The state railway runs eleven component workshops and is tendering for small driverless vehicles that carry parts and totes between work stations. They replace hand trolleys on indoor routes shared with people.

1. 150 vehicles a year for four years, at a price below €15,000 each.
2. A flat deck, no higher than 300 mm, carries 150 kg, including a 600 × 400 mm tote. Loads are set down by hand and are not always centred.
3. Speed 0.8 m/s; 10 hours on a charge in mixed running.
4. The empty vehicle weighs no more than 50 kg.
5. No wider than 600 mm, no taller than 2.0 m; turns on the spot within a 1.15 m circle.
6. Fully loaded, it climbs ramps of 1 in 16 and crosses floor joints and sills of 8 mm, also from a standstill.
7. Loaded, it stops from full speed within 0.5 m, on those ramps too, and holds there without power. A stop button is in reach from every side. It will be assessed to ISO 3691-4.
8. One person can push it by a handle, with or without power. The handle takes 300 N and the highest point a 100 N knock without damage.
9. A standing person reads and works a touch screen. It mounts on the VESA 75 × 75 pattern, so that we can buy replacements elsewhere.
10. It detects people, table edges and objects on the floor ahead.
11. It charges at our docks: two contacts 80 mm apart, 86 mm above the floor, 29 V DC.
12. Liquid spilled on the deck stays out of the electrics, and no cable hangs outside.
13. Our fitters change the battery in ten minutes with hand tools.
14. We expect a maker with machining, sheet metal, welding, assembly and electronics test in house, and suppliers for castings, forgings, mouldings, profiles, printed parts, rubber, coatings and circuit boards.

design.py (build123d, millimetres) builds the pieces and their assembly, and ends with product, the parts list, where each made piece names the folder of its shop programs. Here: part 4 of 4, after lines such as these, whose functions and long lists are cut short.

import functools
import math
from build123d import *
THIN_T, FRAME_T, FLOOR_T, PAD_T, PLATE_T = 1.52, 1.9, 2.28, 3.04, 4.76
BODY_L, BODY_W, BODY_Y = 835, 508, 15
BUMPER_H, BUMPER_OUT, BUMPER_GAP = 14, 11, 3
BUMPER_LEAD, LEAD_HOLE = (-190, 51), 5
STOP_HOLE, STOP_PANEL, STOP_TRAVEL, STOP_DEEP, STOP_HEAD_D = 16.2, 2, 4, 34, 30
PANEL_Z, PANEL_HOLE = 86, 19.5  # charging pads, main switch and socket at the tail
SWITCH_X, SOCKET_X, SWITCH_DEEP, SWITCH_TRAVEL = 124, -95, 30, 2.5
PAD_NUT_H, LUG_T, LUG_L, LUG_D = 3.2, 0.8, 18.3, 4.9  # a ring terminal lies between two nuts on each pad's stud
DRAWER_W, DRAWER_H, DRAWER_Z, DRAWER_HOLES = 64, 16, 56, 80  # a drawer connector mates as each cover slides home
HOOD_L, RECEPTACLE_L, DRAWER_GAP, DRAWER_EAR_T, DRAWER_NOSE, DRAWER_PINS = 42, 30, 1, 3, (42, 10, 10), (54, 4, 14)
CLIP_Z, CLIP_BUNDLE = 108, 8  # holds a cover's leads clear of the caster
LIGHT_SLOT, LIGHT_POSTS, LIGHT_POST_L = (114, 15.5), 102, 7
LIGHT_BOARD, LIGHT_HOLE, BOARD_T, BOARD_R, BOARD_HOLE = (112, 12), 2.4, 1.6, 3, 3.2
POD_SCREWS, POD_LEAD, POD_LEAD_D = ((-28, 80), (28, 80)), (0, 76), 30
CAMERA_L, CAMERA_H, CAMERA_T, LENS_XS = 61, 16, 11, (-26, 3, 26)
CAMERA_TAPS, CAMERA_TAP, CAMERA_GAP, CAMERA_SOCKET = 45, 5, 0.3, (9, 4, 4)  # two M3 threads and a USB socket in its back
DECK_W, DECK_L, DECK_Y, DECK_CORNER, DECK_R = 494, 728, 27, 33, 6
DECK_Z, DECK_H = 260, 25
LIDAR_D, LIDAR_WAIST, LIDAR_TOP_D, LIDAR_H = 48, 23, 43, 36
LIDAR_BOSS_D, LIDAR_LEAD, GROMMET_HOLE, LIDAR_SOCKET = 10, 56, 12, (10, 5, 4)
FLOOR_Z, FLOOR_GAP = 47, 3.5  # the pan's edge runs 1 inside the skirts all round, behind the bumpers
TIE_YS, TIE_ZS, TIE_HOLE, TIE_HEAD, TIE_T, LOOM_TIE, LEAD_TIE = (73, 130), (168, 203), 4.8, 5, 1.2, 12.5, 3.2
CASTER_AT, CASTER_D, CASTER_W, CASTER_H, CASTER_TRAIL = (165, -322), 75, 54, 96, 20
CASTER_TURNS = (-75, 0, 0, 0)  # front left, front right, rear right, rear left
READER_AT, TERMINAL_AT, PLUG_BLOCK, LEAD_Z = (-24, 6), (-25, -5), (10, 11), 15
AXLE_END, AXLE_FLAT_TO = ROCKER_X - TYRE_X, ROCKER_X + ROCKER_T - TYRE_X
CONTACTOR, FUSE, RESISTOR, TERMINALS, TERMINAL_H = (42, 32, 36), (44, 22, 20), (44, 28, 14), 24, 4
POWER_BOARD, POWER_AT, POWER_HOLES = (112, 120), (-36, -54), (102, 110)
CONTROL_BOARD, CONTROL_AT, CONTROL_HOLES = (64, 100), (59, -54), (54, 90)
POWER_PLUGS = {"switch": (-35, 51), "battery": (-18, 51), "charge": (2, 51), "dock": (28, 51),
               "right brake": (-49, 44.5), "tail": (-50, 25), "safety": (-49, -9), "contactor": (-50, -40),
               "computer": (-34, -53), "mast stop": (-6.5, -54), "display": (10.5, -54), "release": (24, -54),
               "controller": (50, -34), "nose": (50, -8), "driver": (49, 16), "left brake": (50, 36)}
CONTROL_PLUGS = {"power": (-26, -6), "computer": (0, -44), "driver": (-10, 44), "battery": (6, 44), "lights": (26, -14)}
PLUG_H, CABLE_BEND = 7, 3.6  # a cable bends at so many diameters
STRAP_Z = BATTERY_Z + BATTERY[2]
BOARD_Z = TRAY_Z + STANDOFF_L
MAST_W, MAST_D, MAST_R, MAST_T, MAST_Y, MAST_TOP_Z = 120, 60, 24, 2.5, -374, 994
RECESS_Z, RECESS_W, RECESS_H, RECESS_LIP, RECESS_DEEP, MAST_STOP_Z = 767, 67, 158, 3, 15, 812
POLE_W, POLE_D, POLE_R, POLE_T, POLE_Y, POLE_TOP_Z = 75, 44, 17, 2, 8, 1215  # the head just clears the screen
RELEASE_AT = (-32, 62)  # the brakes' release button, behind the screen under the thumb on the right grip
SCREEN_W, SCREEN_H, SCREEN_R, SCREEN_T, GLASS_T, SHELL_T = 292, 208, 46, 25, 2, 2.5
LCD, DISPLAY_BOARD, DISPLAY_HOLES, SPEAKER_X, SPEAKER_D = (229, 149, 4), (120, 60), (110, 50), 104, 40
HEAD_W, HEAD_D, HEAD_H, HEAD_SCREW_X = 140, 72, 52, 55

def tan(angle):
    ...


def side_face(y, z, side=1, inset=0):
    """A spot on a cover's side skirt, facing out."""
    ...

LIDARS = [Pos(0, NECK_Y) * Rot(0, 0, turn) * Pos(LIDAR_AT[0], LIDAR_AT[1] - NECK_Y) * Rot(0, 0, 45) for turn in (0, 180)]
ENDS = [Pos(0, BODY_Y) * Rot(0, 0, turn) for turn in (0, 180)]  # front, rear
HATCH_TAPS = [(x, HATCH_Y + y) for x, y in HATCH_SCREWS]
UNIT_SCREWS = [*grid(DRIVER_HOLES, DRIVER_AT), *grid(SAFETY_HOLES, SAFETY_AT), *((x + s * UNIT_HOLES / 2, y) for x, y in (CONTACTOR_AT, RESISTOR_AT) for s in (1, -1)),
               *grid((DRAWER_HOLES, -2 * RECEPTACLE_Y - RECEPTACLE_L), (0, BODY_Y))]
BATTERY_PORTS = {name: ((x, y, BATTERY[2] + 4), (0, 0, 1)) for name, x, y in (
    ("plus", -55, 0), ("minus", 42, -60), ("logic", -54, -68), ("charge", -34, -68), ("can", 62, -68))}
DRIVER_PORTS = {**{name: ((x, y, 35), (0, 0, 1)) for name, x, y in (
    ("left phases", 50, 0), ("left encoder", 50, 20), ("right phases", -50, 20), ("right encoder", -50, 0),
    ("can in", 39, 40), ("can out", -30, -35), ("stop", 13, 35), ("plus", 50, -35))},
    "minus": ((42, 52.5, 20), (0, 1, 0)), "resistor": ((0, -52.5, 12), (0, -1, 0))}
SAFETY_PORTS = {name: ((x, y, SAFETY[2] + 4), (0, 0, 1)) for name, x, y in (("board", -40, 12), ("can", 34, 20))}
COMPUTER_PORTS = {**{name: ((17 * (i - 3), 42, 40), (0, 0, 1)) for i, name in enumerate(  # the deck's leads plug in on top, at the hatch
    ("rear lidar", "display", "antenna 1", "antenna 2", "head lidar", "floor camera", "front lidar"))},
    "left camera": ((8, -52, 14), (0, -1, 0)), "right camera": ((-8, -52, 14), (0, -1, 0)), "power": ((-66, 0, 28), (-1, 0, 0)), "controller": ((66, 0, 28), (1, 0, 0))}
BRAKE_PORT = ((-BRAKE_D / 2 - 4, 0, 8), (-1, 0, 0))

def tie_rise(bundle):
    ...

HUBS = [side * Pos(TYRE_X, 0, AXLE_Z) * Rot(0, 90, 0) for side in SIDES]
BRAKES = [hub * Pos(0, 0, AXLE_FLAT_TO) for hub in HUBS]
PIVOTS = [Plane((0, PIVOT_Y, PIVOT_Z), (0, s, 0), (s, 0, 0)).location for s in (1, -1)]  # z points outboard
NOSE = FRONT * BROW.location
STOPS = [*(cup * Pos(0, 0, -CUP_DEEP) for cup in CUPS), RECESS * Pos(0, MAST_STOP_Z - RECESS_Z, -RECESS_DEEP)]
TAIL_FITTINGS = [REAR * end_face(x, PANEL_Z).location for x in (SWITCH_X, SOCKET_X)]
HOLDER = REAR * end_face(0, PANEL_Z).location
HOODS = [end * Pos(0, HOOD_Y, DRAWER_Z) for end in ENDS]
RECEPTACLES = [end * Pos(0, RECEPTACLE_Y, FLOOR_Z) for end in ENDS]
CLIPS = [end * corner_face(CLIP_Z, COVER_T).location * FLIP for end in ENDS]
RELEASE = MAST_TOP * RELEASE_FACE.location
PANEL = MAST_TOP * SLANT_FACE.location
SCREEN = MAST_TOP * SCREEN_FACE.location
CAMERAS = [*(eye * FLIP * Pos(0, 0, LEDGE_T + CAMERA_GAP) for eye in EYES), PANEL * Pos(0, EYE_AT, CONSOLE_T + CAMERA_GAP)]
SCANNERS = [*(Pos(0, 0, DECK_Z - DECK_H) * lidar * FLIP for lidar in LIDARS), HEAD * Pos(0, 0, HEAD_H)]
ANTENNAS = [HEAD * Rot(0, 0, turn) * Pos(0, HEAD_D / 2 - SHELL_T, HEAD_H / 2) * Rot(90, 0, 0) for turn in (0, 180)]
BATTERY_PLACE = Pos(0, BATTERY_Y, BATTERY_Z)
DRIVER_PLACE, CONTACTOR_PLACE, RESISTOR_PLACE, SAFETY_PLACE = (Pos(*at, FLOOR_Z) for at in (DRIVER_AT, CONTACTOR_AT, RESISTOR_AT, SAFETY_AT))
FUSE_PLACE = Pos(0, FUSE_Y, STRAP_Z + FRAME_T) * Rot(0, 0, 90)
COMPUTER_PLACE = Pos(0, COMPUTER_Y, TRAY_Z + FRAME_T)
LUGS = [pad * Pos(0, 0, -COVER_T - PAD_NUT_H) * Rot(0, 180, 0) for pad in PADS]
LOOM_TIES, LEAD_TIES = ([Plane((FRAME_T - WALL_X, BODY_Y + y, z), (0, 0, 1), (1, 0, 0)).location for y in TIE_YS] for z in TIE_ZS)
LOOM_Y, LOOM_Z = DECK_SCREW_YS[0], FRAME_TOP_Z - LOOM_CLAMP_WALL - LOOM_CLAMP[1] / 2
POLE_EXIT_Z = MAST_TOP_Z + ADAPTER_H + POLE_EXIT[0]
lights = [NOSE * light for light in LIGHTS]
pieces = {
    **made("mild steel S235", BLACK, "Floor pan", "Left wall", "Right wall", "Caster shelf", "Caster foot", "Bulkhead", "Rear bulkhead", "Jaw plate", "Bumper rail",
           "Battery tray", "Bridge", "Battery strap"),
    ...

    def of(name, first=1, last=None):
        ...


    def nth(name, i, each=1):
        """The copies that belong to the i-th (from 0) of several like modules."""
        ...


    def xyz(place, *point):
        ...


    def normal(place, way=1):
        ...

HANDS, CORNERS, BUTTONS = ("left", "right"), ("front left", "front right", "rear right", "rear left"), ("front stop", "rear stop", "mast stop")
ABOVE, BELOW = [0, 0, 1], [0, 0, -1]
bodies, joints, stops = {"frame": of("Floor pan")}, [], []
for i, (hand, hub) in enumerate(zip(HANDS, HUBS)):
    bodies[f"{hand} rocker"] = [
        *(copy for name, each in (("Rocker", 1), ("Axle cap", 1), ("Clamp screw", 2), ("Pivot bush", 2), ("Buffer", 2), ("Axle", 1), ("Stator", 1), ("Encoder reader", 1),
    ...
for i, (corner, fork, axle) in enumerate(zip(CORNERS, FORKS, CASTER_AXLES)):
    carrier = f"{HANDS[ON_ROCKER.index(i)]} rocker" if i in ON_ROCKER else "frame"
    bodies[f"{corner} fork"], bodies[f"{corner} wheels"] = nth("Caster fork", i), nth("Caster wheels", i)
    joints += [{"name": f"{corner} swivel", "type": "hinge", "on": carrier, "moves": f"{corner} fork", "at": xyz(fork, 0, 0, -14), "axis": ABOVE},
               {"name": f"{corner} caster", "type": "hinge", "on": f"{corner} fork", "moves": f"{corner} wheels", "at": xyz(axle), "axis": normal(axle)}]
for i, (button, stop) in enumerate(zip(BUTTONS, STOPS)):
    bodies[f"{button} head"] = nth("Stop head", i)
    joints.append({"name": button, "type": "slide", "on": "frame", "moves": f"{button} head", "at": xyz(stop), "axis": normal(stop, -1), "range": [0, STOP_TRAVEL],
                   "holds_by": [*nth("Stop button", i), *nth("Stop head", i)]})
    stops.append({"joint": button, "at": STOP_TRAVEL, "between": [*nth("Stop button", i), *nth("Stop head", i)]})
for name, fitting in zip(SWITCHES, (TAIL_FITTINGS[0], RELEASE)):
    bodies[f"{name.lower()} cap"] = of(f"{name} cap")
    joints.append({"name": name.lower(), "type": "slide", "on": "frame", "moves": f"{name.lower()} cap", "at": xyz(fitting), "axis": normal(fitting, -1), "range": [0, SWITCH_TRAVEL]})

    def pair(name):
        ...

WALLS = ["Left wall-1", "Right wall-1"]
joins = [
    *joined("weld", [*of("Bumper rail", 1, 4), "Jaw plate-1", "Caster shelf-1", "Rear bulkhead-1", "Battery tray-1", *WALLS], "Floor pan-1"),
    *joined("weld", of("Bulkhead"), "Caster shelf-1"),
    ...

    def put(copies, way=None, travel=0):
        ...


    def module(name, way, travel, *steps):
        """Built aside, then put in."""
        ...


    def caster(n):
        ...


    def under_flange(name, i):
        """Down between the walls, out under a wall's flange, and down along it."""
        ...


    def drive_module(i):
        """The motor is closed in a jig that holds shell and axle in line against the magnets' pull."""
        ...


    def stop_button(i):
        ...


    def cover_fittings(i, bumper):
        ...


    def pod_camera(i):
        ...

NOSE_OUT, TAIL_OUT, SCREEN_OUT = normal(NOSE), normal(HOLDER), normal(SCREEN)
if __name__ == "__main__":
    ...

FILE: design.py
    AHEAD, ASTERN, LEFT, RIGHT = [0, -1, 0], [0, 1, 0], [1, 0, 0], [-1, 0, 0]

    # Mast, screen and head are built and wired on the deck, on the bench, before the cable lid goes on; their leads are plugged in through the hatch.
    deck_module = module(
        "deck", ABOVE, 110, put(of("Deck")), put(pair("Tote rail"), ABOVE, 20), put(of("Rail screw", 1, 4), BELOW, 50), put(pair("Lidar"), BELOW, 20), put(of("Lidar screw", 1, 8), BELOW, 50),
        *module("neck", BELOW, 50, put(of("Neck")), put(pair("Grommet"), ABOVE, 10)), put(of("Neck screw", 1, 6), BELOW, 90),
        *module("mast", ABOVE, 20, put(of("Mast")),
                *module("mast recess", AHEAD, 70, put(of("Stop recess")), put(pair("Recess insert"), ASTERN, 10), *stop_button(2)),
                put(pair("Recess screw"), ASTERN, 15)),
        put(of("Mast screw", 1, 4), BELOW, 50),
        *module("pole", ABOVE, 20, put(of("Mast adapter")), put(of("Pole"), ABOVE, 20), put(of("Pole screw", 1, 4), BELOW, 60), put(of("Pole grommet"), AHEAD, 10)),
        put(of("Adapter screw", 1, 4), ABOVE, 70),
        *module("console", ABOVE, 800, put(of("Console")), put(of("Screen insert", 1, 4), SCREEN_OUT, 10),
                put(["Release button-1", "Release button cap-1"], RIGHT, 40), put(of("Panel nut", 3), LEFT, 35)),
        put(pair("Console screw"), ASTERN, 20), put(of("Handlebar"), LEFT, 320), put(pair("Bar screw"), AHEAD, 65),
        put(of("Grip", 1), LEFT, 170), put(of("Grip", 2), RIGHT, 170),
        *module("floor camera", normal(PANEL, -1), 20, put(of("Camera panel")), put(of("Depth camera", 3), list(Plane(PANEL).y_dir), 20),
                put(nth("Camera screw", 2, 2), normal(PANEL), 10)),
        put(of("Panel screw", 1, 4), normal(PANEL, -1), 15),
        put(of("Screen housing"), SCREEN_OUT, 20), put(of("Screen screw", 1, 4), SCREEN_OUT, 40),
        put(["Display computer-1", "Speaker-1"], SCREEN_OUT, 30), put(of("Display screw", 1, 4), SCREEN_OUT, 30),
        *module("display", SCREEN_OUT, 30, put(of("Screen bezel")), put(["Cover glass-1", "Display panel-1"], SCREEN_OUT, 20)),
        put(of("Bezel screw", 1, 4), normal(SCREEN, -1), 20),
        put(of("Head seat"), ABOVE, 20), put(of("Seat screw", 1, 4), ABOVE, 25),
        *module("head", ABOVE, 20, put(of("Head cover")), put(of("Insert M3", 1, 4), ABOVE, 10), put([*pair("Insert M4"), *pair("Antenna")], BELOW, 45),
                put(of("Lidar", 3), ABOVE, 20), put(of("Lidar screw", 9, 12), ABOVE, 50)),
        put(pair("Head screw"), BELOW, 20),
        put(["Loom clamp-1", "Cable lid-1"], BELOW, 10), put(pair("Lid screw"), BELOW, 15), put(of("Hatch gasket"), ABOVE, 10))

    order = [
        put(of("Floor pan")), put([*of("Floor nut", 1, 8), *of("Unit nut", 1, len(UNIT_SCREWS))], BELOW, 10),
        put([*of("Bumper rail", 1, 4), "Jaw plate-1"], ABOVE, 20),
        *module("shelf", ABOVE, 80, put(of("Caster shelf")), put(of("Caster stud", 1, 8), ABOVE, 25)),
        *module("battery seat", ABOVE, 80, put(of("Battery tray")), put(of("Floor nut", 9, 10), BELOW, 10)), put(["Bulkhead-1", "Rear bulkhead-1"], ABOVE, 80),
        *(step for i, hand in enumerate(HANDS) for step in module(f"{hand} wall", ABOVE, 200, put([WALLS[i]]), put(nth("Deck nut", i, 3), BELOW, 10))),
        *caster(0), *caster(1), put([*pair("Loom tie"), *pair("Lead tie")], LEFT, 15),
        # The mounts line up on the shaft before their screws hold them
        *(under_flange("Shaft mount", i) for i in range(2)), put(of("Rocker shaft"), LEFT, 320),
        *(put(nth("Mount screw", i, 2), normal(pivot), 15) for i, pivot in enumerate(PIVOTS)), *(under_flange("Set screw", i) for i in range(2)), *drive_module(0), *drive_module(1),
        *(step for i, hand in enumerate(HANDS) for step in module(f"{hand} bridge", ABOVE, 200, put(nth("Bridge", i)), put(nth("Trim nut", i, 2), BELOW, 10))),
        put(of("Floor screw", 1, 8), ABOVE, 20), put(pair("Arch trim"), ABOVE, 60), put(of("Trim screw", 1, 4), ABOVE, 20),
        {"put": of("Safety controller"), "path": [[0, 0, 20], [20, 0, 0], [0, 0, 180]]},
        put(["Servo driver-1", "Contactor-1", "Brake resistor-1", "Battery pad-1"], ABOVE, 200), put(of("Unit screw", 1, 12), ABOVE, 200),
        *(step for i, way in enumerate((AHEAD, ASTERN)) for step in (
            put(nth("Cover receptacle", i), way, 90), {"put": of("Unit screw", 13 + 2 * i, 14 + 2 * i), "path": [[0, 0, 15], list(Vector(way) * 80)]})),
        put(of("Pillar", 1, 4), ABOVE, 200), put(of("Pillar screw", 1, 4), BELOW, 20),
        *module("electronics", ABOVE, 130, put(of("Electronics tray")), put([*of("Standoff", 1, 8), *of("Tray nut", 1, 4)], BELOW, 25),
                put(["Computer-1", "Power board-1", "Controller board-1"], ABOVE, 20), put([*of("Computer screw", 1, 4), *of("Board screw", 1, 8)], ABOVE, 55)),
        put(of("Pillar screw", 5, 8), ABOVE, 120),
        *deck_module, put(of("Deck screw", 1, 6), ABOVE, 40),
        *module("nose", AHEAD, 360, put(of("Front cover")), *cover_fittings(0, "Front bumper"), put(of("Fascia"), NOSE_OUT, 30),
                *(step for i, hand in enumerate(HANDS) for step in module(
                    f"{hand} light", NOSE_OUT, 30, put(nth("Light lens", i)), put(nth("Light board", i), normal(NOSE, -1), 10), put(nth("Light screw", i, 2), normal(NOSE, -1), 10))),
                *module("pod", NOSE_OUT, 60, put(of("Pod")), *pod_camera(0), *pod_camera(1)),
                put(pair("Pod screw"), normal(NOSE, -1), 20)),
        *module("tail", ASTERN, 360, put(of("Rear cover")), *cover_fittings(1, "Rear bumper"),
                put(["Main switch-1", "Main switch cap-1"], TAIL_OUT, 40), put(["Charge socket-1", "Pad holder-1"], TAIL_OUT, 40),
                *(step for i in range(2) for step in module(f"pad {i + 1}", TAIL_OUT, 25, put(nth("Charging pad", i)), put(nth("Pad stud", i), TAIL_OUT, 20))),
                put([*pair("Panel nut"), *pair("Pad nut")], normal(HOLDER, -1), 35),
                put(pair("Ring terminal"), normal(HOLDER, -1), 15), put(pair("Terminal nut"), normal(HOLDER, -1), 15)),
        put(of("Cover screw", 1, 12), BELOW, 20),
        put(of("Battery"), ABOVE, 220),
        *module("strap", ABOVE, 220, put(of("Battery strap")), put(pair("Fuse stud"), BELOW, 20), put(of("Main fuse"), ABOVE, 20), put(pair("Fuse nut"), ABOVE, 30)),
        put(of("Floor screw", 9, 10), ABOVE, 220), put(of("Deck hatch"), ABOVE, 20), put(of("Hatch screw", 1, len(HATCH_TAPS)), ABOVE, 20),
    ]

    # Cables

    def run(d, corners, body="frame"):
        """Straight from corner to corner, with a bend at each."""
        points = [Vector(*corner) for corner in corners]
        ways = [(b - a).normalized() for a, b in zip(points, points[1:])]
        through = [(points[0], ways[0])]
        for corner, before, after in zip(points[1:], ways, ways[1:]):
            lead = CABLE_BEND * d * tan(before.get_angle(after) / 2)
            through += [(corner - before * lead, before), (corner + after * lead, after)]
        return [[body, list(point), list(way)] for point, way in [*through, (points[-1], ways[-1])]]

    def cable(d, colour, *corners):
        return {"d": d, "finish": f"{colour} rubber", "through": run(d, corners)}

    def port(place, mouth, way, out):
        """A socket's mouth, and the first corner so far out from it."""
        return [xyz(place, *(Vector(*mouth) + Vector(*way) * k)) for k in (0, out)]

    def battery(name):
        x, y, z = xyz(BATTERY_PLACE, *BATTERY_PORTS[name][0])
        return [(x, y, z), (x, y, FUSE_LEAD_Z)]

    def driver(name, out):
        return port(DRIVER_PLACE, *DRIVER_PORTS[name], out)

    def computer(name, out):
        return port(COMPUTER_PLACE, *COMPUTER_PORTS[name], out)

    def power(name, z):
        return [xyz(Pos(POWER_AT), *POWER_PLUGS[name], height) for height in (BOARD_Z + BOARD_T + PLUG_H, z)]

    def control(name, z):
        return [xyz(Pos(CONTROL_AT), *CONTROL_PLUGS[name], height) for height in (BOARD_Z + BOARD_T + PLUG_H, z)]

    def terminal(place, size, side, z):
        x, y, top = xyz(place, side * TERMINALS / 2, 0, size[2] + TERMINAL_H)
        return [(x, y, top), (x, y, z)]

    def fuse_terminal(side, out):
        """A lug leaves it level, under the hatch: to the right from the rear terminal, to the left from the front one."""
        return port(FUSE_PLACE, (side * TERMINALS / 2, side * 5, FUSE_LEAD_Z - STRAP_Z - FRAME_T), (0, side, 0), out)

    def tied(tie, bundle, up, inward, *ys):
        """Corners in line with a tie, off the middle of its bundle."""
        x, _, z = xyz(tie, up, 0, tie_rise(bundle) + inward)
        return [(x, y, z) for y in ys]

    def back(corners):
        return corners[::-1]

    def motor_cable(i, name, d, block, lane):
        """From the stator through the hollow axle, then in a free arch to the driver."""
        corners = [(block[0] + PLUG_BLOCK[0] / 2, lane, LEAD_Z), (0, lane, LEAD_Z), (0, lane, AXLE_END - 3)]
        return {"d": d, "finish": "black rubber", "through": [*run(d, [xyz(HUBS[i], *corner) for corner in corners], f"{HANDS[i]} rocker"),
                                                              ["frame", driver(f"{HANDS[i]} {name}", 0)[0], BELOW]]}

    def brake_cable(i):
        """For coil and lever switch: up from the brake, then in a free curve through the wall's window to the board."""
        side, plug = (1, -1)[i], back(power(f"{HANDS[i]} brake", BRAKE_LEAD_Z))
        mouth, corner = port(BRAKES[i], *BRAKE_PORT, 15)
        return {"d": 4, "finish": "black rubber", "through": [*run(4, [mouth, corner, (corner[0] - side * 16, 0, corner[2])], f"{HANDS[i]} rocker"),
                                                              *run(4, [(side * 104, plug[0][1], BRAKE_LEAD_Z), *plug])]}

    def stop_tabs(i, out):
        return port(STOPS[i], (3.5, 3.5, -STOP_DEEP), BELOW, out)

    def tail_fitting(i, out):
        return port(TAIL_FITTINGS[i], (0, 0, -SWITCH_DEEP), BELOW, out)

    def light_plug(i):
        return port(lights[i], (0, 0, -LIGHT_POST_L - BOARD_T - PLUG_H + 1), BELOW, 16)

    def camera_plug(i, out):
        return port(CAMERAS[i], (0, 0, CAMERA_T - CAMERA_SOCKET[2]), ABOVE, out)

    def inside(i, *corners):
        """Corners in the front (0) or the rear (1) cover, as it is drawn."""
        return [xyz(ENDS[i], *corner) for corner in corners]

    def hood(i, x, y, z):
        """Down from the height z into the hood of a cover's plug."""
        return [xyz(HOODS[i], x, y, height) for height in (z - DRAWER_Z, DRAWER_H / 2)]

    def receptacle(i, x, out):
        return port(RECEPTACLES[i], (x, RECEPTACLE_L, DRAWER_Z - FLOOR_Z), ASTERN, out)

    def clipped(i, off, x):
        """Along a cover's corner through its clip, off the middle of the bundle, and on to the plug."""
        corners = [xyz(CLIPS[i], along, -off, 3 * TIE_T + CLIP_BUNDLE / 2) for along in (26, -45)]
        return [*corners, *hood(i, x, 10, corners[-1][2])]

    def bumper_lead(i):
        return [*port(ENDS[i] * side_face(*BUMPER_LEAD).location, (0, 0, 0), BELOW, 15), *inside(i, (239, -204, 76), (239, -300, 104)), *clipped(i, -2.1, 27)]

    def lidar_lead(i, z):
        """Over the neck's rim in a pocket of the deck, and down through the neck."""
        under, over = DECK_Z - DECK_H, DECK_Z - DECK_H / 2
        return [xyz(LIDARS[i], 0, y, height) for y, height in ((0, under - LIDAR_SOCKET[2]), (0, over), (LIDAR_LEAD, over), (LIDAR_LEAD, z))]

    def clamped(plug, x):
        """From a plug that points up, through the clamp under the deck."""
        return [*plug, (plug[1][0], LOOM_Y + 85, plug[1][2]), (x, LOOM_Y + 25, LOOM_Z), (x, LOOM_Y - 11, LOOM_Z)]

    def mast_loom(plug, x, lane, top):
        """On along the deck's channel, and up the mast beside the stop button."""
        channel, pole = DECK_Z - DECK_H + 9, MAST_Y + POLE_Y
        rise = [(x, LOOM_Y - 34, channel), (lane, MAST_Y, channel), (lane, MAST_Y, DECK_Z + 60)]
        return [*clamped(plug, x), *rise, *([(lane + 25, pole, RECESS_Z - 60), (lane + 25, pole, MAST_STOP_Z + 40), (lane, pole, MAST_TOP_Z - 30), (lane, pole, top)] if top else [])]

    def release_lead():
        """Up the mast beside the others, then ahead of them through the pole's grommet to the button in the console."""
        ahead, exit_z = MAST_Y + POLE_Y - 6, POLE_EXIT_Z - 4.5
        return [*mast_loom(power("release", 214), 25.5, 12.3, MAST_TOP_Z)[:-2], (0, ahead, MAST_TOP_Z - 30), (0, ahead, exit_z), (0, MAST_Y + RELEASE_AT[0], exit_z),
                *back(port(RELEASE, (0, 0, -SWITCH_DEEP), BELOW, 12))]

    def display_lead(x):
        return [(x, MAST_Y - 28, POLE_EXIT_Z), *back(port(SCREEN, (x, 0, SHELL_T + 3), BELOW, 14))]

    def tail_loom(d, colour, plug, up, inward, x, *lead_in):
        """From the power board along the right wall, and through the rear bulkhead to the receptacle."""
        return cable(d, colour, *plug, *lead_in, *tied(LOOM_TIES[0], LOOM_TIE, up, inward, 60, 222), (-70 - x, 268, 150 + 4 * up), *back(receptacle(1, x, 26)))

    ANTENNA_Z, FUSE_LEAD_Z, DRIVE_LEAD_Z, BRAKE_LEAD_Z, DECK_LEAD = POLE_TOP_Z + HEAD_H / 2, STRAP_Z + FRAME_T + FUSE[2] + 2.5, 108, 160, 45

    # Supply rails
    #   25.2 V drive, 40 A fuse: battery, main fuse, contactor, servo driver; the minus lead goes straight back. 6 mm2.
    #   25.2 V logic, 5 A fuse on the power board, behind the main switch: computer (1.2 A), both converters, safety controller, the driver's logic.
    #   25.2 V behind both stop relays: contactor coil and both brakes (1 A each to lift, 0.25 A to hold).
    #   12 V, 1 A, from the power board: display computer, display panel and speaker.
    #   5 V, 1 A, from the power board: controller board (3.3 V from its own regulator) and both lights.
    #   5 V from the computer's ports: three lidars and three depth cameras, 0.3 A each, which the computer's 1.2 A includes.
    #   29.2 V charge, 9 A, 15 A fuse: from the socket or the pads, each through an ideal diode, so that neither is live from the battery.
    # Drivers and inputs
    #   Each hub motor: three phases (1 mm2; 7 A rated, 21 A peak), and encoder with Hall sensors, to the servo driver, which also feeds the braking resistor.
    #   The safety controller reads the two pulsed loops through the three stop buttons, both bumpers, the socket's pilot and the controller board's watchdog.
    #   Any of them drops its two outputs at once: the driver loses its torque, the stop relays and the contactor open, and the brakes close
    #   (0.5 s and 0.2 m from full speed, loaded). The brakes close too when the supply fails.
    #   It stays off until the screen asks for a restart and the mirror contacts of relays and contactor show them open; it then precharges the driver first.
    #   A transistor in the brakes' return follows the driver's brake output: they lift only once the motors hold, and close at each standstill and driver fault.
    #   They give 424 N at the tyres, 1.5 times the loaded robot's pull on 8 degrees; the motors' rating keeps its routes to ramps of 4.
    #   The release button at the right grip feeds the brakes while it is held, but their return closes only if the safety controller permits it,
    #   after a fresh press at standstill with torque off. That reads the button and both ends of the coils, and blocks driving on a stuck contact or a short.
    #   Without power, the lever on each brake lifts it; the levers' switches lie in series on an input of the safety controller, which blocks driving too.
    #   One CAN line joins battery (charge, current, temperature), controller board, servo driver and safety controller.
    cables = [
        # Drive current
        cable(4.8, "red", *battery("plus"), fuse_terminal(1, 0)[0]),
        cable(4.8, "red", *fuse_terminal(-1, 22), (27, 39, FUSE_LEAD_Z), (27, 39, DRIVE_LEAD_Z), (27, -100, DRIVE_LEAD_Z),
              *back(terminal(CONTACTOR_PLACE, CONTACTOR, -1, DRIVE_LEAD_Z))),
        cable(4.8, "red", *terminal(CONTACTOR_PLACE, CONTACTOR, 1, DRIVE_LEAD_Z), *back(driver("plus", 26))),
        cable(4.8, "black", *battery("minus"), (42, 39, FUSE_LEAD_Z), *back(driver("minus", 31.5))),
        *(cable(2.5, "white", *port(DRIVER_PLACE * Pos(2 * s, 0), *DRIVER_PORTS["resistor"], 45), (2 * s, -170, 92), *back(terminal(RESISTOR_PLACE, RESISTOR, s, 92))) for s in (1, -1)),
        *(motor_cable(i, "phases", 4, TERMINAL_AT, -1.8) for i in range(2)),
        *(motor_cable(i, "encoder", 3.4, READER_AT, 2.1) for i in range(2)),
        *(brake_cable(i) for i in range(2)),
        # Between battery, boards and units
        cable(4.5, "red", *battery("logic"), *back(power("battery", FUSE_LEAD_Z))),
        cable(5.5, "orange", *battery("charge"), *back(power("charge", FUSE_LEAD_Z))),
        cable(3.5, "violet", *battery("can"), *back(control("battery", FUSE_LEAD_Z))),
        cable(3.5, "violet", *control("driver", 172), (54, 39, 172), (54, 39, 100), *back(driver("can in", 18))),

        cable(3.5, "violet", *driver("can out", 16), *back(port(SAFETY_PLACE, *SAFETY_PORTS["can"], 24))),
        cable(7, "yellow", *power("safety", 176), *back(port(SAFETY_PLACE, *SAFETY_PORTS["board"], 102))),
        cable(4, "yellow", *power("driver", 174), (13, 39, 174), (13, 39, 100), *back(driver("stop", 18))),
        cable(4.5, "blue", *power("contactor", 161), (-119, -94, 161), (-119, -94, 106), (-30, -106, 106), (14, -150, 72), (20, -177, 69),
              *back(port(CONTACTOR_PLACE, (10, -CONTACTOR[1] / 2, 22), AHEAD, 21))),
        cable(3, "red", *power("computer", 157), (-82, -140, 157), *back(computer("power", 16))),
        cable(4, "grey", *power("controller", 162), *back(control("power", 162))),
        cable(3.5, "black", *control("computer", 157), (84, -125, 157), *back(computer("controller", 18))),
        # From the boards to the covers' receptacles
        tail_loom(6.5, "orange", power("dock", 200), 3, 0, -14, (-75, 20, 190)),
        tail_loom(5, "black", power("switch", 166), -2.4, 2.6, 0, (-100, 25, 166)),
        tail_loom(5, "yellow", power("tail", 176), -2.4, -2.6, 14, (-120, -10, 176)),
        cable(4.5, "yellow", *power("nose", 186), (100, -125, 186), (100, -215, 175), (27, -298, 150), *back(receptacle(0, 27, 17))),
        cable(4, "white", *control("lights", 162), (108, -125, 162), (108, -215, 150), (70, -245, 145), (18, -298, 136), *back(receptacle(0, 18, 17))),
        *(cable(3, "black", *computer(f"{hand} camera", 75), *back(receptacle(0, 8 * s, 17))) for hand, s in zip(HANDS, (1, -1))),
        # In the covers
        *(cable(3, "black", *bumper_lead(i)) for i in range(2)),
        cable(4, "yellow", *stop_tabs(0, 24), *inside(0, (190, -295, 130), (232, -305, 112)), *clipped(0, 1.6, 18)),
        cable(4, "yellow", *stop_tabs(1, 16), *inside(1, (184, -316, 142), (230, -316, 120)), *clipped(1, 1.6, 18)),
        *(cable(4, "white", *light_plug(i), *hood(0, 20 * s, 32, 118)) for i, s in enumerate((1, -1))),
        *(cable(3, "black", *camera_plug(i, 15), xyz(NOSE, 6 * s, POD_LEAD[1] - 6, 14), xyz(NOSE, 6 * s, POD_LEAD[1], -20), *hood(0, 6 * s, 10, 105)) for i, s in enumerate((1, -1))),
        *(cable(3, colour, *port(lug, (0, LUG_L, 2), (0, 1, 0), 13), *hood(1, 6 * s, 10, PANEL_Z + LUG_L + 13)) for s, colour, lug in zip((1, -1), ("red", "black"), LUGS)),
        cable(4, "black", *tail_fitting(0, 16), *inside(1, (85, -366, 100)), *hood(1, 6, 34, 100)),
        cable(5.5, "orange", *tail_fitting(1, 21), *hood(1, -20, 34, PANEL_Z)),
        # On the deck and up the mast
        cable(3, "black", *lidar_lead(0, 214), (138, -282, 214), (60, -282, 222), (31, -272, 229), *back(clamped(computer("front lidar", DECK_LEAD), 31))),
        cable(3, "black", *lidar_lead(1, 214), (-86, 318, 214), (-86, 292, 229), (-86, 245, 229), *tied(LEAD_TIES[0], LEAD_TIE, 0, 0, 205, -60),
              *back(computer("rear lidar", 34))),
        cable(4, "yellow", *mast_loom(power("mast stop", 214), -28, -12, None), (-12, MAST_Y + 17, RECESS_Z - 100), (-12, MAST_Y + 17, RECESS_Z + 16),
              xyz(STOPS[2], -3.5, -3.5, 2 - STOP_DEEP)),
        cable(4, "blue", *mast_loom(computer("display", DECK_LEAD), -20, -7.3, POLE_EXIT_Z), *display_lead(-2.5)),
        cable(4, "red", *mast_loom(power("display", 214), -12, -2.8, POLE_EXIT_Z), *display_lead(1.7)),
        cable(3, "grey", *release_lead()),
        *(cable(1.8, "grey", *mast_loom(computer(f"antenna {i + 1}", DECK_LEAD), x, lane, ANTENNA_Z), xyz(ANTENNAS[i], 0, 0, 1.5)) for i, (x, lane) in enumerate(((-4, 0.5), (4, 2.7)))),
        cable(3, "black", *mast_loom(computer("head lidar", DECK_LEAD), 12, 5.5, ANTENNA_Z + 6), *back(port(SCANNERS[2], (0, 0, LIDAR_SOCKET[2]), BELOW, 9))),
        cable(3, "black", *mast_loom(computer("floor camera", DECK_LEAD), 20, 9, POLE_EXIT_Z - 45), (5.5, MAST_Y + 2, POLE_EXIT_Z), (5.5, MAST_Y - 38, POLE_EXIT_Z),
              (0, MAST_Y - 40, POLE_EXIT_Z - 45), *back(camera_plug(2, 12))),
        cable(1.5, "red", *(xyz(SCREEN, x, 0, SHELL_T + 4.3) for x in (54, SPEAKER_X - 8.5))),
        cable(0.3, "orange", *(xyz(SCREEN, 35, 0, z) for z in (SHELL_T + 6 + BOARD_T, SCREEN_T - LCD[2]))),
    ]

    def rolled(distance):
        return {"roll": distance, "front left caster": math.degrees(2 * distance / CASTER_D)}

    CASTER_WHEELS = [[f"{corner} caster", f"Caster wheels-{i + 1}"] for i, corner in enumerate(CORNERS)]
    product = {
        "name": "Factory delivery robot", "yearly": 150, "pieces": pieces, "bodies": bodies, "joins": joins, "joints": joints, "stops": stops,
        "drives": [{"joint": f"{hand} drive", "by": [*nth("Stator", i), *nth("Magnet ring", i)], "rated": 8.5, "peak": 25, "speed": 540, "brake": True} for i, hand in enumerate(HANDS)],
        "tools": [{"on": "Deck hatch-1", "at": [0, DECK_Y, DECK_Z], "payload_kg": 150}],
        "carries": [{"on": ["Deck-1", "Deck hatch-1"], "newtons": 1500}],
        "rolls": {"along": AHEAD, "wheels": [["left drive", "Tyre-1"], ["right drive", "Tyre-2"], *CASTER_WHEELS[1:]]},
        "cables": cables, "order": order,
        "show": [{"light": True, "seconds": 0.3},
                 {"move": {**rolled(700), "front left swivel": -CASTER_TURNS[0]}, "seconds": 1.9},
                 {"move": rolled(1000), "seconds": 1.1},
                 {"move": {**rolled(900), **{f"{corner} swivel": 180 - turn for corner, turn in zip(CORNERS, CASTER_TURNS)}}, "seconds": 0.8},
                 {"move": rolled(300), "seconds": 1.6},
                 {"move": {"mast stop": STOP_TRAVEL}, "seconds": 0.3}],
        "spec": {"grams": 50000, "size": [None, BODY_W + 2 * BUMPER_OUT, POLE_TOP_Z + HEAD_H + LIDAR_H], "volts": 25.2, "watts": 77, "run_hours": 10,
                 "mates": [["Screen housing-1", "VESA 75"]], "loads": [{"joint": f"{hand} drive", "newton_metres": 25} for hand in HANDS]},
    }
